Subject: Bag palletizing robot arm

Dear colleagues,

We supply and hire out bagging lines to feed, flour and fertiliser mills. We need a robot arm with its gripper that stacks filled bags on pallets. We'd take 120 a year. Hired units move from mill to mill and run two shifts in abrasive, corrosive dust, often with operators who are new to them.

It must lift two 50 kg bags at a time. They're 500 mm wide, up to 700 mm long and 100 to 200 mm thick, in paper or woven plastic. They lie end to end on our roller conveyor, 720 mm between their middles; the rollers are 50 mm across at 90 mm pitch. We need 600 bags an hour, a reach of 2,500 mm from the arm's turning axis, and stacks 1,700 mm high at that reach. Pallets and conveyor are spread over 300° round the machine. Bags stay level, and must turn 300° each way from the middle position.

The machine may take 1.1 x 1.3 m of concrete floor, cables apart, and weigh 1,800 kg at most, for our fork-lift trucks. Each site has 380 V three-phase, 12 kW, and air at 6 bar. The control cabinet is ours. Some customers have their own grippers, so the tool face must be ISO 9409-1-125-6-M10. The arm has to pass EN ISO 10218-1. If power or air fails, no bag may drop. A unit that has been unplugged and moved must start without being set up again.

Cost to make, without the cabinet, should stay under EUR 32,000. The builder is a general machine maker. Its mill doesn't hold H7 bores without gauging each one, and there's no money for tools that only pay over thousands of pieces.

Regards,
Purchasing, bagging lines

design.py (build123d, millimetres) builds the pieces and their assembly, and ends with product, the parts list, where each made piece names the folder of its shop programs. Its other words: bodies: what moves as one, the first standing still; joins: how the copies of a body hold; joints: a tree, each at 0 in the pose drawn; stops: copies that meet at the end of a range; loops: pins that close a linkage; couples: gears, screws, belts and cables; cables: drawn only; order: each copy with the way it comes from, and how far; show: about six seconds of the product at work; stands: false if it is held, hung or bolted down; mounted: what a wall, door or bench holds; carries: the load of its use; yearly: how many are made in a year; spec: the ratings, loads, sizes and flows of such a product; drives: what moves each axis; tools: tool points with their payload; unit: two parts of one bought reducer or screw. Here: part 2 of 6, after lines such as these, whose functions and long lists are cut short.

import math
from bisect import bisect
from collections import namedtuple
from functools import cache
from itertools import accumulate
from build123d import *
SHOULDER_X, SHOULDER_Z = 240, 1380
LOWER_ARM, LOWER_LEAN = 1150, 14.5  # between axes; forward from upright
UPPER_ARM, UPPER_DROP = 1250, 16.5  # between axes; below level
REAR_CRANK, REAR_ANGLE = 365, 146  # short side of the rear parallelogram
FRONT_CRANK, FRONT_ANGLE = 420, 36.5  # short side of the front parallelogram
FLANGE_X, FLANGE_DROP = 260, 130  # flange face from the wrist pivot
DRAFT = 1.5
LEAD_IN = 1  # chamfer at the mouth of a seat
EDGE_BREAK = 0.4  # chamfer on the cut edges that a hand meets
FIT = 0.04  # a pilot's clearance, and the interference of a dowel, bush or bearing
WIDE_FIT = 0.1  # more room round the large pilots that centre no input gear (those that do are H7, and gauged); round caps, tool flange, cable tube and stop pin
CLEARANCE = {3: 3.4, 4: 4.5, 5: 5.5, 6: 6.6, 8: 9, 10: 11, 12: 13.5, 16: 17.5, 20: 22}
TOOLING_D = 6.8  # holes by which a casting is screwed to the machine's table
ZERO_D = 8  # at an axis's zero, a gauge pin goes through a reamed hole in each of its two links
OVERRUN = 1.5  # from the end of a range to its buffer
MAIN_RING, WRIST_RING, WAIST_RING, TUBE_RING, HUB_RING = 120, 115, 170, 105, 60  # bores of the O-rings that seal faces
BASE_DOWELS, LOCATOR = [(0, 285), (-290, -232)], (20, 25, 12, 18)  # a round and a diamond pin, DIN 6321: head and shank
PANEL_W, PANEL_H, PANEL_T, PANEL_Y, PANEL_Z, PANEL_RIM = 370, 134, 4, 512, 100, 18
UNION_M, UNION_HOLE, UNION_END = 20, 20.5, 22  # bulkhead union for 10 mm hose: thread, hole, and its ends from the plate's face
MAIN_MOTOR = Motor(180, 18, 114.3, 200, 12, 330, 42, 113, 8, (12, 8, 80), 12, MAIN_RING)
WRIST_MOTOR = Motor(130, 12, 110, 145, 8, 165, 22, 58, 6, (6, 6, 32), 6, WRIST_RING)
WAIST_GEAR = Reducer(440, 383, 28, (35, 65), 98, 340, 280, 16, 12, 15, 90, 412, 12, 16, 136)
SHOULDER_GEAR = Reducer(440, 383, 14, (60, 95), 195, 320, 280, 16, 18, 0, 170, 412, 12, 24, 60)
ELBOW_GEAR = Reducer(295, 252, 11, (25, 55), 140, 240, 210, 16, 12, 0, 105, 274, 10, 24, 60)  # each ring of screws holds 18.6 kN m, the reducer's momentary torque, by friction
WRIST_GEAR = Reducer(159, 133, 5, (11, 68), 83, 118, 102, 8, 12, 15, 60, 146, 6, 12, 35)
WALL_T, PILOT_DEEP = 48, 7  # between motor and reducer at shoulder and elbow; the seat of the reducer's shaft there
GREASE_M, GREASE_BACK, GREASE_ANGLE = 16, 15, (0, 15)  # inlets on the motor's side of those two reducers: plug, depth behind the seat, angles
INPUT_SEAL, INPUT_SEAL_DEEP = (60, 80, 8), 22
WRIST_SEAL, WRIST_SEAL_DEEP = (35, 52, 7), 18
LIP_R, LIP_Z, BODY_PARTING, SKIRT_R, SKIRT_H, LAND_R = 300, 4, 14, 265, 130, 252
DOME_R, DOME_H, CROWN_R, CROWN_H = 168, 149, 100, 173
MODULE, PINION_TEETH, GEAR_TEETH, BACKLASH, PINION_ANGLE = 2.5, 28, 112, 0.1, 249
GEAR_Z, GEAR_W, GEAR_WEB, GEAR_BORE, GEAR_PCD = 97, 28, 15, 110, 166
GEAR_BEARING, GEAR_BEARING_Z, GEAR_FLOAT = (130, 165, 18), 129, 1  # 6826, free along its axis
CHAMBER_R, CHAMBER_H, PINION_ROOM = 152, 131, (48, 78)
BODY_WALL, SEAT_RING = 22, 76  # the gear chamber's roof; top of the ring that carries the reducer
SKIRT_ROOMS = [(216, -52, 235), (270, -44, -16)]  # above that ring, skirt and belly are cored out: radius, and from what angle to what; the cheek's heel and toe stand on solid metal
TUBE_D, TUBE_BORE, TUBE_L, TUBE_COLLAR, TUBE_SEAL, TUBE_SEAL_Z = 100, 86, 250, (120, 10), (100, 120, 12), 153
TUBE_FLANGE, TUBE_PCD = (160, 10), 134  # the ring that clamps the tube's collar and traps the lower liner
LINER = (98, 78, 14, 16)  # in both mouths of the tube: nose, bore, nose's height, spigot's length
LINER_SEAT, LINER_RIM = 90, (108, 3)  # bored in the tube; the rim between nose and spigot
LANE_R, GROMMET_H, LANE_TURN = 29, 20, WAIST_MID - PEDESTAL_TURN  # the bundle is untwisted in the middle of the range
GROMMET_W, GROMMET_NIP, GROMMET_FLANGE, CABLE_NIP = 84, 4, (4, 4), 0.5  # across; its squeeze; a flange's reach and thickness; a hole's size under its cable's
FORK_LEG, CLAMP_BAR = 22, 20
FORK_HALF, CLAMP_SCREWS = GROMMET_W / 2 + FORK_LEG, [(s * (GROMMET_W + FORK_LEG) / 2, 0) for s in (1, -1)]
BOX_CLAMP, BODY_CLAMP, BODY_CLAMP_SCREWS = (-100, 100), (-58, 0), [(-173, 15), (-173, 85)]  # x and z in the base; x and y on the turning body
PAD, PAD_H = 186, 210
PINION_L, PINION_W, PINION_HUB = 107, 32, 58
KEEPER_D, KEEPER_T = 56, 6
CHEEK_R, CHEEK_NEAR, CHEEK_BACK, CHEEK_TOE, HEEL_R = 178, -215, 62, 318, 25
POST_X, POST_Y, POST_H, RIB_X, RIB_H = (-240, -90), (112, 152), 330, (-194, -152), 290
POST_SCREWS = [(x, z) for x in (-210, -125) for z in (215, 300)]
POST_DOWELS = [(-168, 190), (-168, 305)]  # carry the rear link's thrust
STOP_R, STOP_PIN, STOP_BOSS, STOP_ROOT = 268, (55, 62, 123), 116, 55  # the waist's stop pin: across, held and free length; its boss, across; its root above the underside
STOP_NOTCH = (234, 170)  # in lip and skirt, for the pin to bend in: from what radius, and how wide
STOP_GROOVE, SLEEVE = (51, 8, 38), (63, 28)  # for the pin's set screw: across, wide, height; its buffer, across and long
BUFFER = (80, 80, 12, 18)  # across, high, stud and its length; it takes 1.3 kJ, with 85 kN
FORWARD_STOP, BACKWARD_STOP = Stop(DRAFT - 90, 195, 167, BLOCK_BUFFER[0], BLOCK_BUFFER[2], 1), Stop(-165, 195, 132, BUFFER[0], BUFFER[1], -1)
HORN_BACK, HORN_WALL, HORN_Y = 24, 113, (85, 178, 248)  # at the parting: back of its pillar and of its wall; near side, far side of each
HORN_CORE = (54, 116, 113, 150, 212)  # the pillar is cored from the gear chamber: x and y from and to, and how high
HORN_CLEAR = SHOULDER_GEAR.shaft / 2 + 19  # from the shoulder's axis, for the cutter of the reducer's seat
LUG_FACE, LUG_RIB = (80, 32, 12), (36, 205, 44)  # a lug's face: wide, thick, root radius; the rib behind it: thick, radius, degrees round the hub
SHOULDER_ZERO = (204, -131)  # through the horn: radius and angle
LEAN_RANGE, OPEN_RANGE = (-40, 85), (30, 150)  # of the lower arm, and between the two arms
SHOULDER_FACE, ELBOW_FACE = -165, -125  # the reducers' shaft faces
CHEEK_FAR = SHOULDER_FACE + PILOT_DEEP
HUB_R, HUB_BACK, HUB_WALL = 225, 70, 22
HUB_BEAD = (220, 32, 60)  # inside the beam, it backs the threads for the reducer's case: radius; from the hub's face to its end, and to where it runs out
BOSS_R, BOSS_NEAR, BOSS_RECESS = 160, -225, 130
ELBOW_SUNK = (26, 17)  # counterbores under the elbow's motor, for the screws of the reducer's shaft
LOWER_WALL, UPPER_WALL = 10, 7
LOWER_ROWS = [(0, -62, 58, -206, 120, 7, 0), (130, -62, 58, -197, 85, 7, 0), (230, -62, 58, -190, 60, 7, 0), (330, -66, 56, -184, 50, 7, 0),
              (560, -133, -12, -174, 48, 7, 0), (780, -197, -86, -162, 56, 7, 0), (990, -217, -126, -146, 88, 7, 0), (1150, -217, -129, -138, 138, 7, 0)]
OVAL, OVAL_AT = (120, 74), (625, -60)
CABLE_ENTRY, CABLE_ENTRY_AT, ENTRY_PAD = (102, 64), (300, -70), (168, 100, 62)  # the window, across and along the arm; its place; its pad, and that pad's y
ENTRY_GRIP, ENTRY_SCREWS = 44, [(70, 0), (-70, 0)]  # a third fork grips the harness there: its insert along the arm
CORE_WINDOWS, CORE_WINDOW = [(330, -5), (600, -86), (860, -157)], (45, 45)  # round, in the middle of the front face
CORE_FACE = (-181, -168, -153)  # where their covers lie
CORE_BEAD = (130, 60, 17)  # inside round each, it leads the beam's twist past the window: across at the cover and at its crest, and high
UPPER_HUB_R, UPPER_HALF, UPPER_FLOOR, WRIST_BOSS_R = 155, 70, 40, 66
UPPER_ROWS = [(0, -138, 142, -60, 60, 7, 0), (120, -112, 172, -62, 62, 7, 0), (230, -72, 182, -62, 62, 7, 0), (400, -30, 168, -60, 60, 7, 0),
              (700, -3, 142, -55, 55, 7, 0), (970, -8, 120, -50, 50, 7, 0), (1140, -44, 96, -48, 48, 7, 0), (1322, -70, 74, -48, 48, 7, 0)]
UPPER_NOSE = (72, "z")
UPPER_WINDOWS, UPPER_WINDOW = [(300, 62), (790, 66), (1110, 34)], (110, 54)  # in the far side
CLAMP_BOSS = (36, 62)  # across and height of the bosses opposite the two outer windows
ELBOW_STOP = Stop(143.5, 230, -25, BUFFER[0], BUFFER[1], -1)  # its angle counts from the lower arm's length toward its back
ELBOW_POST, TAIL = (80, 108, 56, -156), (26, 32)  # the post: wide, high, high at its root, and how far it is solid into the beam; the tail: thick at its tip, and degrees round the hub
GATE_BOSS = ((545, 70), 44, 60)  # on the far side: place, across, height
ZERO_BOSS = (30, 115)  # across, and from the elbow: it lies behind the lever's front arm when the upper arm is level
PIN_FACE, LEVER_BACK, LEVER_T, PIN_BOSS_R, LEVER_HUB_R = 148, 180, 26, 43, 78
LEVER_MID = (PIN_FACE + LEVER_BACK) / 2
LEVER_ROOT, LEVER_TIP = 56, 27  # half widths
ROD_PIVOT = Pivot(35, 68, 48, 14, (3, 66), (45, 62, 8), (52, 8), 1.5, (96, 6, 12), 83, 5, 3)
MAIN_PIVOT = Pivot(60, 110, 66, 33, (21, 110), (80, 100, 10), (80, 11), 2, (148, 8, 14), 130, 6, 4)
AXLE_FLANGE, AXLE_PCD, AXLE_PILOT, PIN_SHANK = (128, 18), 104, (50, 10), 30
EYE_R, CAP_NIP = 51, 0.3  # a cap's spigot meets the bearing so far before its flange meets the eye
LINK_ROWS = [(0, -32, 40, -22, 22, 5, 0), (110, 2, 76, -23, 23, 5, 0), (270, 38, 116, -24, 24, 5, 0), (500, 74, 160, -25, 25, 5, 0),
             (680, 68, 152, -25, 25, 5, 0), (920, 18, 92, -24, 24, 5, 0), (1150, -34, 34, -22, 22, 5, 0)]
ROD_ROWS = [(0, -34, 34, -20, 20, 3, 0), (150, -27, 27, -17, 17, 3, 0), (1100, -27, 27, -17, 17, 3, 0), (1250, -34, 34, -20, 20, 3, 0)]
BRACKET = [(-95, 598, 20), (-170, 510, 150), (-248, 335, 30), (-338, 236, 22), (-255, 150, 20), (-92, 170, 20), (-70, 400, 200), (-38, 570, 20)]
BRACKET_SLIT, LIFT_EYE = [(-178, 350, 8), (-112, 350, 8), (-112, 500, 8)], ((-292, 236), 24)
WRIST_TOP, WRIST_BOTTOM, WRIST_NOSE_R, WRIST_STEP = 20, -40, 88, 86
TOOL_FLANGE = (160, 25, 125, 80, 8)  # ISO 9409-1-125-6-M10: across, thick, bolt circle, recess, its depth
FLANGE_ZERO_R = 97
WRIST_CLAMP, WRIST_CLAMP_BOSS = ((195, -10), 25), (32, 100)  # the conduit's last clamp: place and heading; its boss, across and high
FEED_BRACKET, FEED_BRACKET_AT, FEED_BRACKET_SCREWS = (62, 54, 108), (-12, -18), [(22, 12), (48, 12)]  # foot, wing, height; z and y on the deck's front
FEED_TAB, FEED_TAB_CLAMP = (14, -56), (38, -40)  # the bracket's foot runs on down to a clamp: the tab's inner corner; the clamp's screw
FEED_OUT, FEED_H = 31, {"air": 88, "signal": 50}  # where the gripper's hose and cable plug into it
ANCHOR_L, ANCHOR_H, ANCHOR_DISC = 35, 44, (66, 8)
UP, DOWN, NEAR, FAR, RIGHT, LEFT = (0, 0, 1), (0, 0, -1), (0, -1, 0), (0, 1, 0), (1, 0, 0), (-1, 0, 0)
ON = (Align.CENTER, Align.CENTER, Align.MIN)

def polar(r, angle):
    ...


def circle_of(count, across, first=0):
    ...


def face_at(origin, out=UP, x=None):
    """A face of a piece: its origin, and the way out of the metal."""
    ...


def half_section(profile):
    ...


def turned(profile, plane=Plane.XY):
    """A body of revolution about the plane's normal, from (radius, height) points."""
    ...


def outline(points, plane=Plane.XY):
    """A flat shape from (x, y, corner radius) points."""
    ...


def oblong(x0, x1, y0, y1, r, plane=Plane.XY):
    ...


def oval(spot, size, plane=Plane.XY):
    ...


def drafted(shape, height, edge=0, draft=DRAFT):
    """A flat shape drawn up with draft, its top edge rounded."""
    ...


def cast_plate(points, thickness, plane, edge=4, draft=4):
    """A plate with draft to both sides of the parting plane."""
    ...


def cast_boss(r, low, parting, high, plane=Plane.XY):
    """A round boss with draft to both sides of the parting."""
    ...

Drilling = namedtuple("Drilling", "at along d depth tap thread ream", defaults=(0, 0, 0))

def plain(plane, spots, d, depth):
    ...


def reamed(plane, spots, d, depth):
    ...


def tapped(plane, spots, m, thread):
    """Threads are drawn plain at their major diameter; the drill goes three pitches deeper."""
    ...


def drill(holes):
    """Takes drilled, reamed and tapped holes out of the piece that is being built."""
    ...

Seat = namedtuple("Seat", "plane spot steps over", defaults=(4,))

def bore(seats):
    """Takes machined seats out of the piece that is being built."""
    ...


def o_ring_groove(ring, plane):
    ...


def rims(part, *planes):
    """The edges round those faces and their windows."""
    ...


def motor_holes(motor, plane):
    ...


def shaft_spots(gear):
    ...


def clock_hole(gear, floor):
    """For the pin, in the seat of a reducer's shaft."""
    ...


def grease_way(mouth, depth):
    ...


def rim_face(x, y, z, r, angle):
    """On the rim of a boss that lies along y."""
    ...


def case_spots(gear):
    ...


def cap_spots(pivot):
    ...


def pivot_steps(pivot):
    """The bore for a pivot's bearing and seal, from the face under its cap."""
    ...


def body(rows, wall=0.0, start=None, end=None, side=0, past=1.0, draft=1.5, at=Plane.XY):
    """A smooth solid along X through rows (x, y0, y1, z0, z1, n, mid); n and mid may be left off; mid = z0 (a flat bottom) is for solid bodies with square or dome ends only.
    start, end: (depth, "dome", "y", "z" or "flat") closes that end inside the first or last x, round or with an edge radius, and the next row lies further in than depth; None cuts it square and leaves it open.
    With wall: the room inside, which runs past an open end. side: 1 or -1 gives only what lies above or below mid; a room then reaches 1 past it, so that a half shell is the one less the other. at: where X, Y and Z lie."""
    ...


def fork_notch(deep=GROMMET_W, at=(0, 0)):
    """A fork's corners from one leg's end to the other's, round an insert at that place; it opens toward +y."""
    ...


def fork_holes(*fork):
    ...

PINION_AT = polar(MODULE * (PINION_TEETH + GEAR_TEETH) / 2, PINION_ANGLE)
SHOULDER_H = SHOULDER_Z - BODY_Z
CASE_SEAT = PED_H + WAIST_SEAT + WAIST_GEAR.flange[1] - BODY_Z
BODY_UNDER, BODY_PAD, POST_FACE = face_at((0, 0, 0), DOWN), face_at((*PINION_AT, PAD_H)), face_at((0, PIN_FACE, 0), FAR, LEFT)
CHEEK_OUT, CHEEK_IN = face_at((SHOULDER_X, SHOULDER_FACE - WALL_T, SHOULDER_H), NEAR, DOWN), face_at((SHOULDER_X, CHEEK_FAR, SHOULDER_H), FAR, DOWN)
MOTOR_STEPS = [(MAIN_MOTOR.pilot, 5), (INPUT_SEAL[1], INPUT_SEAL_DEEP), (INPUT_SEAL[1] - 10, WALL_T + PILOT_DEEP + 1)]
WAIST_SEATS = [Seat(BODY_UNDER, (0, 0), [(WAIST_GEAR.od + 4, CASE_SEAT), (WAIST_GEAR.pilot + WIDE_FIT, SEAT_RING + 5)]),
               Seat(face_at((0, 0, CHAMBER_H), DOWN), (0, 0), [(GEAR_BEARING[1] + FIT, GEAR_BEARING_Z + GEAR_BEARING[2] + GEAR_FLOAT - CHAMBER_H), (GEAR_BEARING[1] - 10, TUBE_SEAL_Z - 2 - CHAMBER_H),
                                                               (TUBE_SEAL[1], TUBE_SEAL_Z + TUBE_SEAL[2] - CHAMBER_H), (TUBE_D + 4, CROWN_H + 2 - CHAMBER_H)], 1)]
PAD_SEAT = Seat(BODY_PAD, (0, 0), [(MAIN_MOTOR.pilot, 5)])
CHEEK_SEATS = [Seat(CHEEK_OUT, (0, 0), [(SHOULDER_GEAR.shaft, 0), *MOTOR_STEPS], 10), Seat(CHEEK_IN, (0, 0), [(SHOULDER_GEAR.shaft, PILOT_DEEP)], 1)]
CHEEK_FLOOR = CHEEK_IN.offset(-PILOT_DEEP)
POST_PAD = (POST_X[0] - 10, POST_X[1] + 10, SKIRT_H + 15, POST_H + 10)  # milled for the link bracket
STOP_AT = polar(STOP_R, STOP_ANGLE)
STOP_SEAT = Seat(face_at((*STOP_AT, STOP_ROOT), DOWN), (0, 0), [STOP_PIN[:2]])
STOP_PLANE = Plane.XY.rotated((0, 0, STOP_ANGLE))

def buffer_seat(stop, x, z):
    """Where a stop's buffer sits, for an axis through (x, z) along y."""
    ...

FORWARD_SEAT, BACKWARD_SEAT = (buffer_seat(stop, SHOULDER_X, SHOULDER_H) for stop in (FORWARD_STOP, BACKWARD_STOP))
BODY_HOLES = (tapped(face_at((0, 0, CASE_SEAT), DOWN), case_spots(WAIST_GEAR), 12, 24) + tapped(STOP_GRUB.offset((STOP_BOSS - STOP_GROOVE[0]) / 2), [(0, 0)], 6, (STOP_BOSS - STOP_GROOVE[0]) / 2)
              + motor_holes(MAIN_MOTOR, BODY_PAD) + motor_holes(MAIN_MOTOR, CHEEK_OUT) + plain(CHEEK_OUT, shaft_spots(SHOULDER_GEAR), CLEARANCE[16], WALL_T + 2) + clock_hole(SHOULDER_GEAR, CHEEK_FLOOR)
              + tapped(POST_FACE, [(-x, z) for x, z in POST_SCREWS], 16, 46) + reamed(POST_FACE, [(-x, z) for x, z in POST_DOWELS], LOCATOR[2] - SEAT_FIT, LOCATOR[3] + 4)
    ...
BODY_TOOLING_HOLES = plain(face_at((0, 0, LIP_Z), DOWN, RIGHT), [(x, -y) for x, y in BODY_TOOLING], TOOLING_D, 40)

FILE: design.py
@cache
def body_drum():
    """All of the turning body that draws straight up from the parting at its lip."""
    parting, pad = Plane.XY.offset(BODY_PARTING), PAD / 2 + 5
    with BuildPart() as drum:
        revolve(half_section([(0, 0), (LAND_R, 0), (LAND_R + 4, LIP_Z), (LIP_R - 1, LIP_Z), (LIP_R, BODY_PARTING), (LIP_R - 1, 24), (SKIRT_R + 12, 28), (SKIRT_R, 44), (SKIRT_R - 3, SKIRT_H - 8),
                              (SKIRT_R - 11, SKIRT_H), (DOME_R + 10, SKIRT_H), (DOME_R - 10, DOME_H), (CROWN_R + 8, DOME_H), (CROWN_R - 6, CROWN_H), (0, CROWN_H)]), Axis.Z)
        add(drafted(oblong(PINION_AT[0] - pad, PINION_AT[0] + pad, PINION_AT[1] - pad, PINION_AT[1] + pad, 40, parting), PAD_H - BODY_PARTING))
        add(drafted(oblong(POST_X[0] - 6, POST_X[1] + 6, POST_Y[0] - 6, POST_Y[1] + 8, 20, parting), POST_H - BODY_PARTING, 8, 1.2))
        add(drafted(oblong(*RIB_X, -10, POST_Y[1] - 15, 12, parting), RIB_H - BODY_PARTING, 5, 1.2))  # rib before the post
        add(cast_boss(STOP_BOSS / 2, LIP_Z, BODY_PARTING, SKIRT_H, face_at((*STOP_AT, 0))))
        add(body_horn())
    return drum.part


def body_horn():
    """A pillar under the backward buffer, and a wall behind the forward one; both stand on the skirt."""
    (near, mid, far), front = HORN_Y, FORWARD_SEAT.origin.X + (FORWARD_SEAT.origin.Z - BODY_PARTING) * math.tan(math.radians(DRAFT))
    plan = [(HORN_BACK, near, 10), (front, near, 10), (front, far, 10), (HORN_WALL, far, 10), (HORN_WALL, mid, 4), (HORN_BACK, mid, 10)]
    top, low = (BACKWARD_SEAT.origin + BACKWARD_SEAT.y_dir * math.copysign(BUFFER[0], s * BACKWARD_SEAT.y_dir.Z) for s in (1, -1))
    with BuildPart() as horn:
        add(drafted(outline(plan, Plane.XY.offset(BODY_PARTING)), top.Z - BODY_PARTING))
        extrude(outline([(low.X, 0, 0), (top.X + 30, 0, 0), (top.X + 30, top.Z, 0), (top.X, top.Z, 0), (low.X, low.Z, 0)], Plane.XZ), 2 * far, both=True, mode=Mode.INTERSECT)
        add(turned(ring_profile(0, 2 * HORN_CLEAR, 0, far), face_at((SHOULDER_X, 0, SHOULDER_H), FAR)), mode=Mode.SUBTRACT)
    return horn.part


@cache
def body_cheek():
    """The cheek that carries the shoulder, with its heel run out in a fillet, the belly under it and three gussets behind."""
    mid, top, heel = (CHEEK_NEAR + CHEEK_FAR) / 2, SHOULDER_H + CHEEK_R, CHEEK_BACK - HEEL_R - 22
    side = [(heel, 90, 0), (CHEEK_TOE - 20, 90, 0), (SHOULDER_X + CHEEK_R, SHOULDER_H - 44, CHEEK_R), (SHOULDER_X + CHEEK_R, top, CHEEK_R - 1), (SHOULDER_X - 72, top, CHEEK_R - 10), (CHEEK_BACK, SHOULDER_H + 72, 60),
            (CHEEK_BACK, SKIRT_H + 14, HEEL_R), (heel, SKIRT_H + 14, 0)]
    with BuildPart() as cheek:
        add(cast_plate(side, CHEEK_FAR - CHEEK_NEAR, face_at((0, mid, 0), NEAR), 8, 3))
        loft([oblong(40, 205, -165, -30, 40, Plane.XY.offset(30)), oblong(30, 300, CHEEK_NEAR - 6, -20, 30, Plane.XY.offset(84)), oblong(30, CHEEK_TOE + 4, CHEEK_NEAR - 10, -16, 26, Plane.XY.offset(SKIRT_H - 3))], ruled=True)
        for x in (CHEEK_BACK + 12, SHOULDER_X - 70, SHOULDER_X + 30):
            extrude(outline([(CHEEK_FAR - 5, SKIRT_H - 10, 0), (-70, SKIRT_H - 10, 0), (CHEEK_FAR - 5, SKIRT_H + 50, 0)], Plane.YZ.offset(x)), 18)
    return cheek.part


@cache
def body_room():
    """The gear chamber, the pinion's room in the motor pad, and the hollow of the horn."""
    case, pilot, r = WAIST_GEAR.od / 2 - 2, WAIST_GEAR.pilot / 2 - 3, PINION_ROOM[0]
    roof, pad = SKIRT_H - BODY_WALL, PINION_ROOM[1]
    with BuildPart() as room:
        revolve(half_section([(0, -4), (case + 1, -4), (case, CASE_SEAT - 3), (pilot, CASE_SEAT - 3), (pilot - 1, SEAT_RING + 8), (pilot - 8, roof - 10),
                              (CHAMBER_R + 8, roof), (CHAMBER_R, CHAMBER_H - 4), (CHAMBER_R - 4, CHAMBER_H),
                              (GEAR_BEARING[1] / 2 - 4, CHAMBER_H), (GEAR_BEARING[1] / 2 - 5, CHAMBER_H + 12), (TUBE_D / 2 - 1, CHAMBER_H + 12), (TUBE_D / 2 - 2, CROWN_H + 4), (0, CROWN_H + 4)]), Axis.Z)
        for out, first, last in SKIRT_ROOMS:
            side = outline([(CHAMBER_R, SEAT_RING + 4, 0), (out, SEAT_RING + 4, 12), (out, roof, 12), (CHAMBER_R, roof, 0)], Plane.XZ)
            revolve(side.rotate(Axis.Z, first), Axis.Z, last - first)
        add(turned([(0, SEAT_RING + 4), (pad, SEAT_RING + 4), (pad - 2, PAD_H - 38), (pad - 10, PAD_H - 30), (r - 2, PAD_H - 30), (r - 3, PAD_H + 4), (0, PAD_H + 4)], face_at((*PINION_AT, 0))))
        add(drafted(oblong(*HORN_CORE[:4], 14, Plane.XY.offset(SEAT_RING + 4)), HORN_CORE[4] - SEAT_RING - 4, 10))
    return room.part


def stop_notch():
    return oblong(STOP_NOTCH[0], STOP_R + STOP_BOSS / 2 + 14, -STOP_NOTCH[1] / 2, STOP_NOTCH[1] / 2, 10, STOP_PLANE)


@cache
def make_turning_body():
    with BuildPart() as casting:
        add([body_drum(), body_cheek()])
        add(body_room(), mode=Mode.SUBTRACT)
        extrude(oblong(-POST_PAD[1], -POST_PAD[0], *POST_PAD[2:], 10, POST_FACE), 12, mode=Mode.SUBTRACT)
        extrude(stop_notch(), STOP_ROOT, mode=Mode.SUBTRACT)
        bore([*WAIST_SEATS, STOP_SEAT, PAD_SEAT, *CHEEK_SEATS])
        o_ring_groove(MAIN_RING, BODY_PAD)
        o_ring_groove(MAIN_RING, CHEEK_OUT)
        o_ring_groove(MAIN_RING, CHEEK_FLOOR)
        drill(BODY_HOLES + BODY_TOOLING_HOLES)
    return casting.part


@cache
def harness_bracket_sketch():
    """Reaches from the rib before the post over the cable tube's mouth."""
    x, (back, near), (_, far) = BODY_CLAMP[0], *BODY_CLAMP_SCREWS
    return outline([(back - 14, near - 20, 6), (x - FORK_HALF, -FORK_HALF, 20), (x + FORK_HALF, -FORK_HALF, 12), *fork_notch(at=BODY_CLAMP)[:-1], (back + 30, GROMMET_W / 2, 10), (back + 14, far + 14, 6), (back - 14, far + 14, 6)])


BODY_HOLDER_HOLES = fork_holes(GROMMET_W, BODY_CLAMP) + plain(face_at((0, 0, GROMMET_H)), BODY_CLAMP_SCREWS, CLEARANCE[8], GROMMET_H + 1)


@cache
def make_harness_bracket():
    with BuildPart() as bracket:
        extrude(harness_bracket_sketch(), GROMMET_H)
        drill(BODY_HOLDER_HOLES)
    return bracket.part


# The flat castings of the linkage lie in xy, with z toward the near side; z = 0 is the arm's middle plane.
PIN_SIDE, LEVER_SIDE, LEVER_PARTING = face_at((0, 0, -PIN_FACE)), face_at((0, 0, -LEVER_BACK), DOWN), Plane.XY.offset(-LEVER_MID)
REAR_PIN, FRONT_PIN = polar(REAR_CRANK, REAR_ANGLE), polar(FRONT_CRANK, FRONT_ANGLE)
BRACKET_PIN = (SHOULDER_X + REAR_PIN[0], SHOULDER_H + REAR_PIN[1])
BRACKET_HOLES = plain(PIN_SIDE, POST_SCREWS, CLEARANCE[16], LEVER_BACK - PIN_FACE + 2) + plain(PIN_SIDE, [LIFT_EYE[0]], LIFT_EYE[1], LEVER_BACK - PIN_FACE + 2)

BRACKET_DOWEL_HOLES = reamed(PIN_SIDE, POST_DOWELS, LOCATOR[0], LEVER_BACK - PIN_FACE + 4)


def pin_seat(spot):
    return Seat(PIN_SIDE, spot, [(ROD_PIVOT.bore, LEVER_BACK - PIN_FACE + 4)])


def pin_boss(spot):
    return cast_boss(PIN_BOSS_R, -LEVER_BACK, -LEVER_MID, -PIN_FACE, face_at((*spot, 0)))


@cache
def bracket_skin(stock=0):
    """stock: what the two faces have for machining."""
    half = (LEVER_BACK - PIN_FACE) / 2 + 3
    with BuildPart() as skin:
        add(cast_plate(BRACKET, 2 * half, LEVER_PARTING, 2.5))
        add(cast_boss(PIN_BOSS_R, -half, 0, half, face_at((*BRACKET_PIN, -LEVER_MID))))
        for way in (1, -1):
            extrude(outline(BRACKET_SLIT, LEVER_PARTING), way * (half + 1), taper=-4, mode=Mode.SUBTRACT)
        with Locations((0, 0, -LEVER_MID)):
            Box(2000, 2000, LEVER_BACK - PIN_FACE + 2 * stock, mode=Mode.INTERSECT)
    return skin.part


@cache
def make_link_bracket():
    with BuildPart() as bracket:
        add(bracket_skin())
        chamfer(rims(bracket.part, PIN_SIDE, LEVER_SIDE), EDGE_BREAK)
        bore([pin_seat(BRACKET_PIN)])
        drill(BRACKET_HOLES + BRACKET_DOWEL_HOLES)
    return bracket.part


# ================================================================ lower arm: x along it, y across the arm's plane, z backward
HUB_FACE_Y = SHOULDER_FACE + SHOULDER_GEAR.flange[1]
HUB_FACE, HUB_CAP = face_at((0, HUB_FACE_Y, 0), NEAR), face_at((0, HUB_BACK, 0), FAR)
BOSS_FLOOR, BOSS_RIM, BOSS_BACK = face_at((LOWER_ARM, ELBOW_FACE - WALL_T, 0), NEAR), face_at((LOWER_ARM, BOSS_NEAR, 0), NEAR), face_at((LOWER_ARM, ELBOW_FACE + PILOT_DEEP, 0), FAR)
RIM_CLAMP = polar(BOSS_RECESS + 12, -48)
SHOULDER_PLUGS = [face_at((x, HUB_BACK, z), FAR) for x, z in circle_of(2, 270, 110)]
LOWER_NEAR_SEATS = [Seat(HUB_FACE, (0, 0), [(SHOULDER_GEAR.pilot + WIDE_FIT, 24)]), Seat(BOSS_FLOOR, (0, 0), [(2 * BOSS_RECESS - 8, 0), *MOTOR_STEPS]),
                    *(Seat(BOSS_FLOOR, spot, [ELBOW_SUNK]) for spot in shaft_spots(ELBOW_GEAR))]
LOWER_FAR_SEATS = [Seat(HUB_CAP, (0, 0), [(ROD_PIVOT.od, HUB_WALL + 2)]), Seat(BOSS_BACK, (0, 0), [(ELBOW_GEAR.shaft, PILOT_DEEP)])]
ELBOW_FLOOR = face_at((LOWER_ARM, ELBOW_FACE, 0), FAR)
ELBOW_INLET = rim_face(LOWER_ARM, ELBOW_FACE - GREASE_BACK, 0, BOSS_R, GREASE_ANGLE[1])
ELBOW_SEAT = buffer_seat(ELBOW_STOP, LOWER_ARM, 0)
ENTRY_FACE = face_at((CABLE_ENTRY_AT[0], ENTRY_PAD[2], CABLE_ENTRY_AT[1]), FAR, UP)  # its y runs up the arm
LOWER_HOLES = (tapped(ENTRY_FACE, ENTRY_SCREWS, 8, 26) + tapped(HUB_FACE, case_spots(SHOULDER_GEAR), 12, 29) + tapped(HUB_CAP, cap_spots(ROD_PIVOT), 5, 12) + motor_holes(MAIN_MOTOR, BOSS_FLOOR)
               + plain(BOSS_FLOOR.offset(-ELBOW_SUNK[1]), shaft_spots(ELBOW_GEAR), CLEARANCE[ELBOW_GEAR.shaft_m], WALL_T - ELBOW_SUNK[1] + 2) + tapped(BOSS_RIM, [RIM_CLAMP], 8, 16)
               + [h for plug in SHOULDER_PLUGS for h in tapped(plug, [(0, 0)], 10, HUB_WALL + 5)] + tapped(ELBOW_SEAT, [(0, 0)], BUFFER[2], BUFFER[3] + 3)
               + clock_hole(ELBOW_GEAR, ELBOW_FLOOR) + grease_way(ELBOW_INLET, BOSS_R - INPUT_SEAL[0] / 2) + reamed(HUB_CAP, [polar(SHOULDER_ZERO[0], 90 - SHOULDER_ZERO[1])], ZERO_D, 16))
OVAL_FACE, OVAL_DEEP, ENTRY_DEEP = face_at((0, -180, 0), NEAR), 68, 30  # the windows are milled from here, and so deep
LOWER_TOOLING_HOLES = [Drilling((930, y, z), along, TOOLING_D, 44) for y, along in ((-110, NEAR), (-216, FAR)) for z in (-25, -105)]


def entry_pad(plane):
    return oblong(-ENTRY_PAD[0] / 2, ENTRY_PAD[0] / 2, -ENTRY_PAD[1] / 2, ENTRY_PAD[1] / 2, 12, plane)


def entry_window():
    return oblong(-CABLE_ENTRY[0] / 2, CABLE_ENTRY[0] / 2, -CABLE_ENTRY[1] / 2, CABLE_ENTRY[1] / 2, 10, ENTRY_FACE)


def hub_lug(stop, lean):
    """Meets its buffer at that lean: a face on the hub's back, and a rib that leads its load into the rim."""
    (wide, thick, root), (rib, ring, sweep), turn = LUG_FACE, LUG_RIB, stop.angle + lean - 90
    foot, top = HUB_BACK - 16, stop.y + stop.wide / 2
    spot = lambda r, angle: Vector(*polar(r, angle)).rotate(Axis.X, 90)
    along = lambda origin, way: face_at(origin, way.cross(Vector(FAR)), way)
    back = spot(stop.way, turn + 90)
    start = spot(ring, turn) + back * (thick / 2)
    chord = spot(ring, turn + stop.way * sweep) - start
    face = [(-root - 2, foot, 0), (thick + root + 2, foot, 0), (thick + root + 2, HUB_BACK, 0), (thick, HUB_BACK, root), (thick, top, 8), (0, top, 3), (0, HUB_BACK, root), (-root - 2, HUB_BACK, 0)]
    with BuildPart() as lug:
        extrude(outline(face, along(spot(stop.r, turn), back)), wide / 2, both=True)
        extrude(outline([(0, foot, 0), (chord.length, foot, 0), (chord.length, HUB_BACK + 14, 10), (12, top - 10, 0), (0, top - 10, 0)], along(start, chord.normalized())), rib / 2, both=True)
    return lug.part

@cache
def elbow_post():
    """Stands out of the beam's far side under the elbow's boss, with the buffer's seat on its back."""
    seat, (wide, high, low, root) = ELBOW_SEAT, ELBOW_POST
    x1, end = seat.origin.X + 34, ELBOW_STOP.y + BUFFER[0] / 2 + 4
    x0 = x1 - wide
    plan = [(x0 - 30, root, 8), (x1 + 50, root, 8), (x1 + 50, ELBOW_FACE + 6, 0), (x1 + 8, ELBOW_FACE + 6, 30), (x1, -UPPER_HALF, 100), (x1, end, 12), (x0, end, 12), (x0, ELBOW_FACE + 14, 24), (x0 - 30, ELBOW_FACE + 14, 0)]
    side = [(root - 1, -1, 0), (end + 1, -1, 0), (end + 1, high, 0), (ELBOW_STOP.y - BUFFER[0] / 2, high, 0), (ELBOW_FACE, low, 30), (root - 1, low - 2, 0)]
    with BuildPart() as post:
        add(drafted(outline(plan), high))
        extrude(outline(side, Plane.YZ), LOWER_ARM, mode=Mode.INTERSECT)
        split(bisect_by=seat, keep=Keep.BOTTOM)
    return post.part


@cache
def lower_arm_skin():
    back = ELBOW_FACE + PILOT_DEEP
    with BuildPart() as skin:
        add(body(LOWER_ROWS))
        add(turned([(0, HUB_FACE_Y), (HUB_R - 4, HUB_FACE_Y), (HUB_R, HUB_FACE_Y + 4), (HUB_R, HUB_BACK - 14), (HUB_R - 4, HUB_BACK - 4), (HUB_R - 14, HUB_BACK), (0, HUB_BACK)], face_at((0, 0, 0), FAR)))
        add(turned([(0, BOSS_NEAR), (BOSS_R - 6, BOSS_NEAR), (BOSS_R, BOSS_NEAR + 6), (BOSS_R, back - 4), (BOSS_R - 4, back), (0, back)], face_at((LOWER_ARM, 0, 0), FAR)))
        add([hub_lug(BACKWARD_STOP, LEAN_RANGE[0] - OVERRUN), hub_lug(FORWARD_STOP, LEAN_RANGE[1] + OVERRUN), elbow_post()])
        add(drafted(entry_pad(ENTRY_FACE.offset(-ENTRY_DEEP)), ENTRY_DEEP))
    return skin.part


@cache
def lower_arm_rooms():
    """The beam's hollow with its windows, the motor's recess and the cable way between them; and the reducer's pocket."""
    floor, pocket = ELBOW_FACE - WALL_T - 3, SHOULDER_GEAR.pilot / 2 - 3
    (bead, end, run_out), ring, back = HUB_BEAD, HUB_R - 12, HUB_BACK - HUB_FACE_Y
    with BuildPart() as hollow:
        add(body(LOWER_ROWS, LOWER_WALL))
        add(turned([(0, 0), (bead, 0), (bead, -end), (ring, -run_out), (ring, -back), (0, -back)], HUB_FACE), mode=Mode.SUBTRACT)
        with Locations(Pos(LOWER_ARM, 0, 0) * Rot(90, 0, 0)):
            Cylinder(BOSS_R - 14, 600, mode=Mode.SUBTRACT)
        add(elbow_post(), mode=Mode.SUBTRACT)
        add(turned([(0, BOSS_NEAR - 5), (BOSS_RECESS + 1, BOSS_NEAR - 5), (BOSS_RECESS - 1, floor), (0, floor)], face_at((LOWER_ARM, 0, 0), FAR)))
        extrude(oblong(floor - 32, floor - 2, -52, 52, 12, Plane.YZ.offset(LOWER_ARM - BOSS_R - 6)), 64)
        with Locations(*[(*spot, z) for spot, z in zip(CORE_WINDOWS, CORE_FACE)]):
            Cone(CORE_BEAD[0] / 2, CORE_BEAD[1] / 2, CORE_BEAD[2], align=ON, mode=Mode.SUBTRACT)
        for spot in CORE_WINDOWS:
            extrude(oval(spot, CORE_WINDOW, Plane.XY.offset(-215)), 95, taper=-DRAFT)
    with BuildPart() as cup:
        add(turned([(0, HUB_FACE_Y - 5), (pocket, HUB_FACE_Y - 5), (pocket - 3, HUB_BACK - HUB_WALL - 12), (pocket - 15, HUB_BACK - HUB_WALL), (0, HUB_BACK - HUB_WALL)], face_at((0, 0, 0), FAR)))
    return hollow.part, cup.part


@cache
def make_lower_arm():
    with BuildPart() as arm:
        add(lower_arm_skin())
        add(lower_arm_rooms(), mode=Mode.SUBTRACT)
        extrude(oval(OVAL_AT, OVAL, OVAL_FACE), -OVAL_DEEP, mode=Mode.SUBTRACT)
        extrude(entry_window(), -ENTRY_DEEP, mode=Mode.SUBTRACT)
        bore(LOWER_NEAR_SEATS + LOWER_FAR_SEATS)
        o_ring_groove(MAIN_RING, BOSS_FLOOR)
        o_ring_groove(MAIN_RING, ELBOW_FLOOR)
        drill(LOWER_HOLES + LOWER_TOOLING_HOLES)
    return arm.part


ENTRY_FRAME_HOLES = fork_holes(ENTRY_GRIP) + plain(face_at((0, 0, GROMMET_H)), ENTRY_SCREWS, CLEARANCE[8], GROMMET_H + 1)


@cache
def entry_frame_sketch():
    """The fork over the lower arm's cable window."""
    ear, back = ENTRY_SCREWS[0][0] + 12, -ENTRY_GRIP / 2 - FORK_LEG
    half = [(FORK_HALF - 6, back, 10), (ear, -14, 10), (ear, ENTRY_GRIP / 2, 8)]
    return outline([*half, *fork_notch(ENTRY_GRIP)[1:-1], *[(-x, y, r) for x, y, r in half[::-1]]])


@cache
def make_entry_frame():
    with BuildPart() as frame:
        extrude(entry_frame_sketch(), GROMMET_H)
        drill(ENTRY_FRAME_HOLES)
    return frame.part


# ================================================================ upper arm: x along it, y upward, z toward the near side
UPPER_FACE, UPPER_BACK = face_at((0, 0, UPPER_HALF)), face_at((0, 0, -UPPER_HALF), DOWN)
AXLE_SPOTS = circle_of(6, AXLE_PCD, 30)
ELBOW_PLUGS = [face_at((x, 0, -UPPER_HALF + 4), DOWN) for x in (102, -102)]
UPPER_NEAR_SEAT = Seat(UPPER_FACE, (0, 0), [(ELBOW_GEAR.pilot + WIDE_FIT, 24)])
UPPER_FAR_SEATS = [Seat(UPPER_BACK, (x, 0), [(AXLE_PILOT[0], 40)]) for x in (0, UPPER_ARM)]
UPPER_HOLES = (tapped(UPPER_FACE, case_spots(ELBOW_GEAR), 10, 24) + tapped(UPPER_BACK, [(x + u, v) for x in (0, UPPER_ARM) for u, v in AXLE_SPOTS], 10, 20)
               + tapped(face_at((0, 0, CLAMP_BOSS[1])), UPPER_WINDOWS[1:], 8, 28) + [h for plug in ELBOW_PLUGS for h in tapped(plug, [(0, 0)], 10, UPPER_HALF - UPPER_FLOOR)])
ROD_Y, ZERO_SPOT = PIN_FACE - sum(ROD_PIVOT.eye) / 2, polar(ZERO_BOSS[1], FRONT_ANGLE)
UPPER_ZERO_HOLE = reamed(face_at((*ZERO_SPOT, 2 - PIN_FACE), DOWN), [(0, 0)], ZERO_D, 16)
TAIL_AT = Plane.XY.rotated((0, 0, 180 + ELBOW_STOP.angle - OPEN_RANGE[1] - OVERRUN))
TAIL_NEAR, TAIL_FAR = BUFFER[0] / 2 - ELBOW_STOP.y, BUFFER[0] / 2 + ELBOW_STOP.y + 10


def upper_tail():
    """Its flat side meets the elbow's buffer."""
    tip, face = ELBOW_STOP.r + BUFFER[0] / 2 + 2, -ELBOW_STOP.y * math.tan(math.radians(DRAFT))
    ring = UPPER_HUB_R - 12
    plan = outline([(*polar(ring, -TAIL[1]), 0), (tip, face - TAIL[0], 16), (tip, face, 5), (UPPER_HUB_R - 3, face, 14), (*polar(ring, 12), 0)], TAIL_AT)
    return [drafted(plan, TAIL_NEAR, 0), drafted(-plan, TAIL_FAR, 0)]


@cache
def upper_arm_skin():
    with BuildPart() as skin:
        add(body(UPPER_ROWS, end=UPPER_NOSE))
        revolve(half_section([(0, -UPPER_HALF), (72, -UPPER_HALF), (76, -UPPER_HALF + 4), (UPPER_HUB_R - 10, -UPPER_HALF + 4), (UPPER_HUB_R - 2, -UPPER_HALF + 12), (UPPER_HUB_R, 0), (UPPER_HUB_R - 2, UPPER_HALF), (0, UPPER_HALF)]), Axis.Z)
        add(turned([(0, -UPPER_HALF), (WRIST_BOSS_R - 1, -UPPER_HALF), (WRIST_BOSS_R, -10), (0, -10)], face_at((UPPER_ARM, 0, 0))))
        for spot in UPPER_WINDOWS[1:]:
            add(turned([(0, 20), (CLAMP_BOSS[0] / 2 + 4, 20), (CLAMP_BOSS[0] / 2, CLAMP_BOSS[1]), (0, CLAMP_BOSS[1])], face_at((*spot, 0))))
        add(cast_boss(ZERO_BOSS[0] / 2, 2 - PIN_FACE, -UPPER_FLOOR - 10, -UPPER_FLOOR, face_at((*ZERO_SPOT, 0))))
        add(turned([(0, 20), (GATE_BOSS[1] / 2 + 4, 20), (GATE_BOSS[1] / 2, GATE_BOSS[2]), (0, GATE_BOSS[2])], face_at((*GATE_BOSS[0], 0), DOWN)))
        add(upper_tail())
    return skin.part


@cache
def upper_arm_rooms():
    """The beam's hollow with its windows, and the reducer's pocket."""
    pocket = ELBOW_GEAR.pilot / 2 - 3
    with BuildPart() as hollow:
        add(body(UPPER_ROWS, UPPER_WALL, end=UPPER_NOSE))
        Cylinder(UPPER_HUB_R - 6, 400, mode=Mode.SUBTRACT)
        for spot in UPPER_WINDOWS:
            extrude(oval(spot, UPPER_WINDOW, Plane.XY.offset(-UPPER_HALF - 25)), UPPER_HALF + 5, taper=-DRAFT)
    with BuildPart() as cup:
        revolve(half_section([(0, -UPPER_FLOOR), (pocket - 12, -UPPER_FLOOR), (pocket - 3, -UPPER_FLOOR + 9), (pocket, UPPER_HALF + 5), (0, UPPER_HALF + 5)]), Axis.Z)
    return hollow.part, cup.part


@cache
def make_upper_arm():
    with BuildPart() as arm:
        add(upper_arm_skin())
        add(upper_arm_rooms(), mode=Mode.SUBTRACT)
        bore([UPPER_NEAR_SEAT, *UPPER_FAR_SEATS])
        o_ring_groove(HUB_RING, UPPER_BACK)
        drill(UPPER_HOLES + UPPER_ZERO_HOLE)
    return arm.part


# ================================================================ levelling linkage
HUB_NEAR = -UPPER_HALF - MAIN_PIVOT.eye[0]
HUB_FRONT, HUB_SEAT = face_at((0, 0, HUB_NEAR)), Seat(LEVER_SIDE, (0, 0), pivot_steps(MAIN_PIVOT))
HUB_HOLES = tapped(LEVER_SIDE, cap_spots(MAIN_PIVOT), 6, 14)
LEVER_TOOLING = [polar(0.62 * REAR_CRANK, REAR_ANGLE), polar(0.62 * FRONT_CRANK, FRONT_ANGLE)]
LEVER_TOOLING_HOLES = plain(LEVER_PARTING.offset(LEVER_T / 2), LEVER_TOOLING, TOOLING_D, LEVER_T + 2)
LEVER_ZERO_HOLE = reamed(LEVER_PARTING.offset(LEVER_T / 2), [ZERO_SPOT], ZERO_D, LEVER_T + 4)


def lever_arm(length, angle, root=LEVER_ROOT):
    return cast_plate([(0, -root, 8), (length, -LEVER_TIP, 8), (length, LEVER_TIP, 8), (0, root, 8)], LEVER_T, LEVER_PARTING.rotated((0, 0, angle)))


def lever_hub():
    return cast_boss(LEVER_HUB_R, -LEVER_BACK, -LEVER_MID, HUB_NEAR)


@cache
def lever_skin():
    with BuildPart() as skin:
        add([lever_hub(), pin_boss(REAR_PIN), pin_boss(FRONT_PIN)])
        add(lever_arm(REAR_CRANK, REAR_ANGLE))
        add(lever_arm(FRONT_CRANK, FRONT_ANGLE))
    return skin.part


@cache
def make_elbow_lever():
    with BuildPart() as lever:
        add(lever_skin())
        chamfer(rims(lever.part, LEVER_SIDE, PIN_SIDE, HUB_FRONT), EDGE_BREAK)
        bore([HUB_SEAT, pin_seat(REAR_PIN), pin_seat(FRONT_PIN)])
        drill(HUB_HOLES + LEVER_TOOLING_HOLES + LEVER_ZERO_HOLE)
    return lever.part


EYE_HALF = (ROD_PIVOT.eye[1] - ROD_PIVOT.eye[0]) / 2
EYE_FACE, EYE_BACK = face_at((0, 0, EYE_HALF)), face_at((0, 0, -EYE_HALF), DOWN)


def eye_seats(rows):
    return [Seat(EYE_FACE, (x, 0), pivot_steps(ROD_PIVOT)) for x in (0, rows[-1][0])]


def eye_holes(rows):
    return tapped(EYE_FACE, [(x + u, v) for x in (0, rows[-1][0]) for u, v in cap_spots(ROD_PIVOT)], 5, 12)


def rod_tooling(rows):
    return [(r[0], (r[1] + r[2]) / 2) for r in (rows[1], rows[-2])]


def rod_skin(rows):
    with BuildPart() as skin:
        add(body(rows))
        add([cast_boss(EYE_R, -EYE_HALF, 0, EYE_HALF, face_at((x, 0, 0))) for x in (0, rows[-1][0])])
    return skin.part


def tie_rod(rows):
    with BuildPart() as rod:
        add(rod_skin(rows))
        chamfer(rims(rod.part, EYE_FACE, EYE_BACK), EDGE_BREAK)
        bore(eye_seats(rows))
        drill(eye_holes(rows) + plain(face_at((0, 0, 24)), rod_tooling(rows), TOOLING_D, 50))
    return rod.part


@cache
def make_rear_link():
    return tie_rod(LINK_ROWS)


@cache
def make_front_rod():
    return tie_rod(ROD_ROWS)


# ================================================================ wrist: x forward, y upward, z toward the near side
WRIST_MOTOR_FACE, WRIST_GEAR_FACE = face_at((FLANGE_X, WRIST_TOP, 0), FAR), face_at((FLANGE_X, WRIST_BOTTOM, 0), NEAR)
WRIST_SEATS = [Seat(WRIST_MOTOR_FACE, (0, 0), [(WRIST_MOTOR.pilot, 5), (WRIST_SEAL[1], WRIST_SEAL_DEEP), (WRIST_SEAL[1] - 8, 46)]),
               Seat(WRIST_GEAR_FACE, (0, 0), [(WRIST_GEAR.pilot, WRIST_GEAR.length - WRIST_GEAR.flange[1] + 2)])]
WRIST_HOLES = HUB_HOLES + motor_holes(WRIST_MOTOR, WRIST_MOTOR_FACE) + tapped(WRIST_GEAR_FACE, case_spots(WRIST_GEAR), 6, 15)
WRIST_PLUG = face_at((FLANGE_X, (WRIST_TOP + WRIST_BOTTOM) / 2, WRIST_NOSE_R))  # the way in for the reducer's grease
WRIST_GREASE_HOLE = [tapped(WRIST_PLUG, [(0, 0)], 10, 14)[0]._replace(depth=WRIST_NOSE_R - 18)]
DECK_FRONT = Vector(6, 0, -WRIST_NOSE_R - LEVER_MID).normalized()  # along the deck's drafted front, toward the far side
FEED_FACE = face_at(Vector(FLANGE_X + WRIST_NOSE_R - 2, FEED_BRACKET_AT[1], WRIST_NOSE_R) + DECK_FRONT * (WRIST_NOSE_R - FEED_BRACKET_AT[0]), DECK_FRONT.cross(Vector(FAR)), DECK_FRONT)
WRIST_CLAMP_FACE = face_at((*WRIST_CLAMP[0], WRIST_CLAMP_BOSS[1]))
WRIST_FRONT_HOLES = tapped(WRIST_CLAMP_FACE, [(0, 0)], 8, 16) + tapped(FEED_FACE, FEED_BRACKET_SCREWS, 6, 10) + reamed(WRIST_GEAR_FACE.offset(6), [(0, -FLANGE_ZERO_R)], ZERO_D, 24)
WRIST_TOOLING = [polar(LEVER_HUB_R + 25, FRONT_ANGLE), polar(FRONT_CRANK - 80, FRONT_ANGLE), (FRONT_PIN[0] - 35, 60)]
WRIST_TOOLING_HOLES = plain(LEVER_PARTING.offset(LEVER_T / 2), WRIST_TOOLING, TOOLING_D, LEVER_T + 2)


@cache
def wrist_skin():
    r, back, middle = WRIST_NOSE_R, -LEVER_BACK + 4, (WRIST_TOP + WRIST_BOTTOM) / 2
    with BuildPart() as deck:  # carries the flange's drive, and reaches back to the hub
        plan = [(FLANGE_X + r - 2, r, r - 4), (FLANGE_X - r + 2, r, r - 4), (FLANGE_X - r - 3, -85, 50), (0, -108, 0), (0, back, 0), (FLANGE_X + r + 3, back, 3), (FLANGE_X + r + 4, -LEVER_MID, 0)]
        extrude(outline(plan, face_at((0, middle, 0), NEAR)), 50, both=True)
        wedge = [(-33, r + 1), (33, r + 1), (38, -LEVER_MID), (36, back - 1), (-36, back - 1), (-38, -LEVER_MID)]
        extrude(outline([(middle + y, z, 0) for y, z in wedge], Plane.YZ.offset(-10)), FLANGE_X + 2 * r, mode=Mode.INTERSECT)
    x, y = FRONT_PIN
    with BuildPart() as skin:
        add([deck.part, lever_hub(), pin_boss(FRONT_PIN)])
        add(turned([(0, -WRIST_CLAMP_BOSS[1]), (WRIST_CLAMP_BOSS[0] / 2 + 3, -WRIST_CLAMP_BOSS[1]), (WRIST_CLAMP_BOSS[0] / 2, 0), (0, 0)], WRIST_CLAMP_FACE))
        add(lever_arm(FRONT_CRANK, FRONT_ANGLE, 34))
        add(cast_plate([(x - 75, 0, 8), (x - 5, 0, 8), (x + 22, y, 8), (x - 26, y, 8)], LEVER_T - 4, LEVER_PARTING))
    return skin.part


@cache
def wrist_pocket():
    """Lightens the deck from behind."""
    plan = [(92, -LEVER_BACK - 30, 8), (FLANGE_X + 76, -LEVER_BACK - 30, 8), (FLANGE_X + 76, -83, 12), (190, -83, 20), (150, -108, 20), (92, -114, 12)]
    return extrude(outline(plan, face_at((0, (WRIST_TOP + WRIST_BOTTOM) / 2, 0), NEAR)), 21, both=True)


@cache
def wrist_faced():
    """With both sides of the deck milled."""
    with BuildPart() as casting:
        add(wrist_skin())
        add(wrist_pocket(), mode=Mode.SUBTRACT)
        for plane, way in ((WRIST_MOTOR_FACE, 1), (WRIST_GEAR_FACE, -1)):
            extrude(oblong(-135, 120, -way * 120, way * WRIST_STEP, 0, plane), 12, mode=Mode.SUBTRACT)
    return casting.part


@cache
def make_wrist_housing():
    with BuildPart() as housing:
        add(wrist_faced())
        chamfer(rims(housing.part, LEVER_SIDE, PIN_SIDE, HUB_FRONT), EDGE_BREAK)
        bore([HUB_SEAT, pin_seat(FRONT_PIN), *WRIST_SEATS])
        o_ring_groove(WRIST_RING, WRIST_MOTOR_FACE)
        drill(WRIST_HOLES + WRIST_GREASE_HOLE + WRIST_FRONT_HOLES + WRIST_TOOLING_HOLES)
    return housing.part


FEED_PORTS = {name: face_at((PANEL_T, high, FEED_OUT), RIGHT) for name, high in FEED_H.items()}


FEED_TAB_HOLE = tapped(face_at((0, 0, PANEL_T)), [FEED_TAB_CLAMP], 6, PANEL_T + 2)


def feed_tab():
    return outline([(FEED_TAB[0], 0, 0), (*FEED_TAB, 6), (FEED_BRACKET[0], FEED_TAB[1], 6), (FEED_BRACKET[0], 0, 0)])


@cache
def make_feed_bracket():
    """An angle on the deck's front: the arm's hose and cable end in it, and the gripper's plug in and are clamped to it."""
    (foot, wing, high), t = FEED_BRACKET, PANEL_T
    with BuildPart() as angle:
        extrude(outline([(0, 0, 2 * t), (foot, 0, 0), (foot, t, 0), (t, t, t), (t, wing, 0), (0, wing, 0)], Plane.XZ), -high)
        extrude(feed_tab(), t)
        with Locations(*FEED_BRACKET_SCREWS):
            Cylinder(CLEARANCE[6] / 2, 3 * t, mode=Mode.SUBTRACT)
        with Locations(*FEED_PORTS.values()):
            Cylinder(UNION_HOLE / 2, 3 * t, mode=Mode.SUBTRACT)
        drill(FEED_TAB_HOLE)
    return angle.part


# ================================================================ turned pieces: (radius, z) round the half section
def stub_profile(pivot):
    """From the seal's land to the end of the locknut's thread, which runs out in a relief."""
    land, seat, end = pivot.seal[0] / 2, (pivot.bore - FIT / 2) / 2, pivot.start + pivot.width
    root, tip = seat - 0.8 * pivot.pitch, end + pivot.nut[1] + 3
    return [(land, pivot.start - 1.5), (land - 1.5, pivot.start), (seat, pivot.start), (seat, end - 5), (root, end - 5), (root, end - 1), (seat, end - 1), (seat, tip - 2), (seat - 2, tip)]


def stub_thread(pivot):
    end = pivot.start + pivot.width
    return {"male": True, "d": pivot.bore, "pitch": pivot.pitch, "from": [0, 0, end - 1], "to": [0, 0, end + pivot.nut[1] + 3]}


def cap_profile(pivot):
    """z = 0 faces the eye; the spigot clamps the bearing's outer ring, and sealant fills the nip."""
    (across, flange, high), spigot, reach = pivot.cap, (pivot.od - WIDE_FIT) / 2, pivot.eye[1] - pivot.start - pivot.width + CAP_NIP
    return [(0, high - 4), (spigot - 5, high - 4), (spigot - 5, -reach), (spigot - 1, -reach), (spigot, 1 - reach), (spigot, 0), (across / 2, 0), (across / 2, flange - 1), (across / 2 - 1, flange),
            (pivot.od / 2 + 1, flange), (pivot.od / 2 + 1, high - 2), (pivot.od / 2 - 1, high), (0, high)]


def cap_holes(pivot):
    return plain(face_at((0, 0, pivot.cap[1])), cap_spots(pivot), CLEARANCE[pivot.cap_m], pivot.cap[1] + 1)


def disc_profile(d, t, hole):
    return [(hole / 2, 0), (d / 2, 0), (d / 2, t - 1), (d / 2 - 1, t), (hole / 2, t)]


def revolved(profile, holes=()):
    with BuildPart() as piece:
        revolve(half_section(profile), Axis.Z)
        if holes:
            drill(holes)
    return piece.part


SHANK_R, PILOT_R = (ROD_PIVOT.bore - FIT / 2) / 2, (AXLE_PILOT[0] - FIT) / 2
ROD_PIN = [(0, -PIN_SHANK), (SHANK_R - 1, -PIN_SHANK), (SHANK_R, 1 - PIN_SHANK), (SHANK_R, 0), (ROD_PIVOT.seal[0] / 2, 0), *stub_profile(ROD_PIVOT), (0, stub_profile(ROD_PIVOT)[-1][1])]
ROD_PIN_HOLES = tapped(face_at((0, 0, -PIN_SHANK), DOWN), [(0, 0)], 12, 26)
AXLE = [(0, -AXLE_PILOT[1]), (PILOT_R - 1, -AXLE_PILOT[1]), (PILOT_R, 1 - AXLE_PILOT[1]), (PILOT_R, 0), (AXLE_FLANGE[0] / 2, 0), (AXLE_FLANGE[0] / 2, AXLE_FLANGE[1]), (MAIN_PIVOT.seal[0] / 2, AXLE_FLANGE[1]),
        *stub_profile(MAIN_PIVOT), (0, stub_profile(MAIN_PIVOT)[-1][1])]
AXLE_FACE, SUNK = face_at((0, 0, AXLE_FLANGE[1])), 10  # SUNK: counterbore for an M10 head
AXLE_SEATS, AXLE_HOLES = [Seat(AXLE_FACE, spot, [(17, SUNK)], 0.1) for spot in AXLE_SPOTS], plain(AXLE_FACE.offset(-SUNK), AXLE_SPOTS, CLEARANCE[10], AXLE_FLANGE[1] - SUNK + 1)
PIVOT_CAP_HOLES = cap_holes(MAIN_PIVOT) + tapped(face_at((0, 0, MAIN_PIVOT.cap[2])), [(0, 0)], 6, 6)
TUBE_R = (TUBE_D - WIDE_FIT) / 2
TUBE_TOP = TUBE_L - TUBE_COLLAR[1]
LINER_SUNK = LINER_RIM[1] + 0.2  # the lower liner's rim lies in the tube's collar


def liner_seat(z, inward):
    """From a mouth of the cable tube to its bore as bought."""
    r, floor = LINER_SEAT / 2, z + inward * (LINER[3] + 1)
    return [(r + LEAD_IN, z), (r, z + inward * LEAD_IN), (r, floor), (TUBE_BORE / 2, floor)]


TUBE_HEAD = liner_seat(TUBE_TOP, -1)
TUBE_FOOT = [((LINER_RIM[0] + 1) / 2, z) for z in (-TUBE_COLLAR[1], LINER_SUNK - TUBE_COLLAR[1])] + liner_seat(LINER_SUNK - TUBE_COLLAR[1], 1)
TUBE_OUTSIDE = [(TUBE_COLLAR[0] / 2, -TUBE_COLLAR[1]), (TUBE_COLLAR[0] / 2, 0), (TUBE_R, 0), (TUBE_R, TUBE_TOP - 5), (TUBE_R - 2, TUBE_TOP)]
LINER_R = LINER_SEAT / 2 + WIDE_FIT
TUBE_LINER = [(LINER[1] / 2, -LINER[3]), (LINER_R - 1, -LINER[3]), (LINER_R, 2 - LINER[3]), (LINER_R, 0), (LINER_RIM[0] / 2, 0), (LINER_RIM[0] / 2, LINER_RIM[1]), (LINER[0] / 2, LINER_RIM[1]), (LINER[0] / 2, LINER[2]),
              (LINER[1] / 2 + 7, LINER[2]), (LINER[1] / 2 + 2, LINER[2] - 3), (LINER[1] / 2, LINER[2] - 9)]
STOP_PIN_R = (STOP_PIN[0] - WIDE_FIT) / 2
STOP_PIN_SIDE = [(0, -STOP_PIN[2]), (STOP_PIN_R - 2, -STOP_PIN[2]), (STOP_PIN_R, 2 - STOP_PIN[2]), (STOP_PIN_R, STOP_GROOVE[2] - STOP_GROOVE[1] / 2), (STOP_GROOVE[0] / 2, STOP_GROOVE[2] - STOP_GROOVE[1] / 2),
                 (STOP_GROOVE[0] / 2, STOP_GROOVE[2] + STOP_GROOVE[1] / 2), (STOP_PIN_R, STOP_GROOVE[2] + STOP_GROOVE[1] / 2), (STOP_PIN_R, STOP_PIN[1] - 2), (STOP_PIN_R - 2, STOP_PIN[1]), (0, STOP_PIN[1])]
TUBE_SPOTS = circle_of(4, TUBE_PCD, 45)
GEAR_TIP, PINION_TIP, GEAR_SHOULDER = MODULE * (GEAR_TEETH + 2) / 2, MODULE * (PINION_TEETH + 2) / 2, GEAR_BEARING_Z - GEAR_Z
GEAR_HUB, GEAR_TOP = (GEAR_BEARING[0] + FIT) / 2, GEAR_SHOULDER + GEAR_BEARING[2]
GEAR = [(GEAR_BORE / 2 + 1, 0), (GEAR_TIP, 0), (GEAR_TIP, GEAR_W), (GEAR_BEARING[0] / 2 + 5, GEAR_W), (GEAR_BEARING[0] / 2 + 5, GEAR_SHOULDER), (GEAR_HUB, GEAR_SHOULDER),
        (GEAR_HUB, GEAR_TOP - 1), (GEAR_HUB - 1, GEAR_TOP), (GEAR_BORE / 2, GEAR_TOP), (GEAR_BORE / 2, 1)]
GEAR_SPOTS = circle_of(6, GEAR_PCD)
GEAR_SEATS, GEAR_HOLES = [Seat(face_at((0, 0, GEAR_W)), spot, [(15, GEAR_W - GEAR_WEB)], 0.1) for spot in GEAR_SPOTS], plain(face_at((0, 0, GEAR_WEB)), GEAR_SPOTS, CLEARANCE[8], GEAR_WEB + 1)
PINION = [(MAIN_MOTOR.shaft / 2, 0), (PINION_TIP, 0), (PINION_TIP, PINION_W), (PINION_HUB / 2, PINION_W), (PINION_HUB / 2, PINION_L), (MAIN_MOTOR.shaft / 2 + 1, PINION_L), (MAIN_MOTOR.shaft / 2, PINION_L - 1)]
KEYWAY_TO = MAIN_MOTOR.shaft / 2 + 3.3  # DIN 6885, 12 x 8
KEEPER, ANCHOR_WASHER = disc_profile(KEEPER_D, KEEPER_T, CLEARANCE[12]), disc_profile(*ANCHOR_DISC, CLEARANCE[10])
FLANGE_SEAT = 3  # the reducer's shaft stands this deep in the tool flange
FLANGE_R = (TOOL_FLANGE[0] - FIT) / 2
FLANGE = [(0, TOOL_FLANGE[4]), (TOOL_FLANGE[3] / 2, TOOL_FLANGE[4]), (TOOL_FLANGE[3] / 2, 1), (TOOL_FLANGE[3] / 2 + 1, 0), (FLANGE_R - 1, 0), (FLANGE_R, 1), (FLANGE_R, TOOL_FLANGE[1] - EDGE_BREAK),
          (FLANGE_R - EDGE_BREAK, TOOL_FLANGE[1]), (WRIST_GEAR.shaft / 2, TOOL_FLANGE[1]), (WRIST_GEAR.shaft / 2, TOOL_FLANGE[1] - FLANGE_SEAT), (0, TOOL_FLANGE[1] - FLANGE_SEAT)]

FLANGE_FACE, TOOL_SPOTS, TOOL_DOWEL = face_at((0, 0, 0), DOWN), circle_of(6, TOOL_FLANGE[2], 30), [(TOOL_FLANGE[2] / 2, 0)]
FLANGE_FLOOR = face_at((0, 0, TOOL_FLANGE[1] - FLANGE_SEAT))
FLANGE_SUNK = 9  # counterbore for an M8 head
FLANGE_SEATS, FLANGE_PLUG = [Seat(FLANGE_FACE, spot, [(14, FLANGE_SUNK)]) for spot in shaft_spots(WRIST_GEAR)], FLANGE_FACE.offset(-TOOL_FLANGE[4])  # the wrist's grease comes out at the plug
FLANGE_HOLES = (plain(FLANGE_FACE.offset(-FLANGE_SUNK), shaft_spots(WRIST_GEAR), CLEARANCE[8], TOOL_FLANGE[1] - FLANGE_SUNK) + tapped(FLANGE_FACE, TOOL_SPOTS, 10, TOOL_FLANGE[1] + 3)
                + tapped(FLANGE_PLUG, [(0, 0)], 10, TOOL_FLANGE[1] - TOOL_FLANGE[4]) + clock_hole(WRIST_GEAR, FLANGE_FLOOR) + reamed(FLANGE_FACE, TOOL_DOWEL, 10 - FIT, 14))
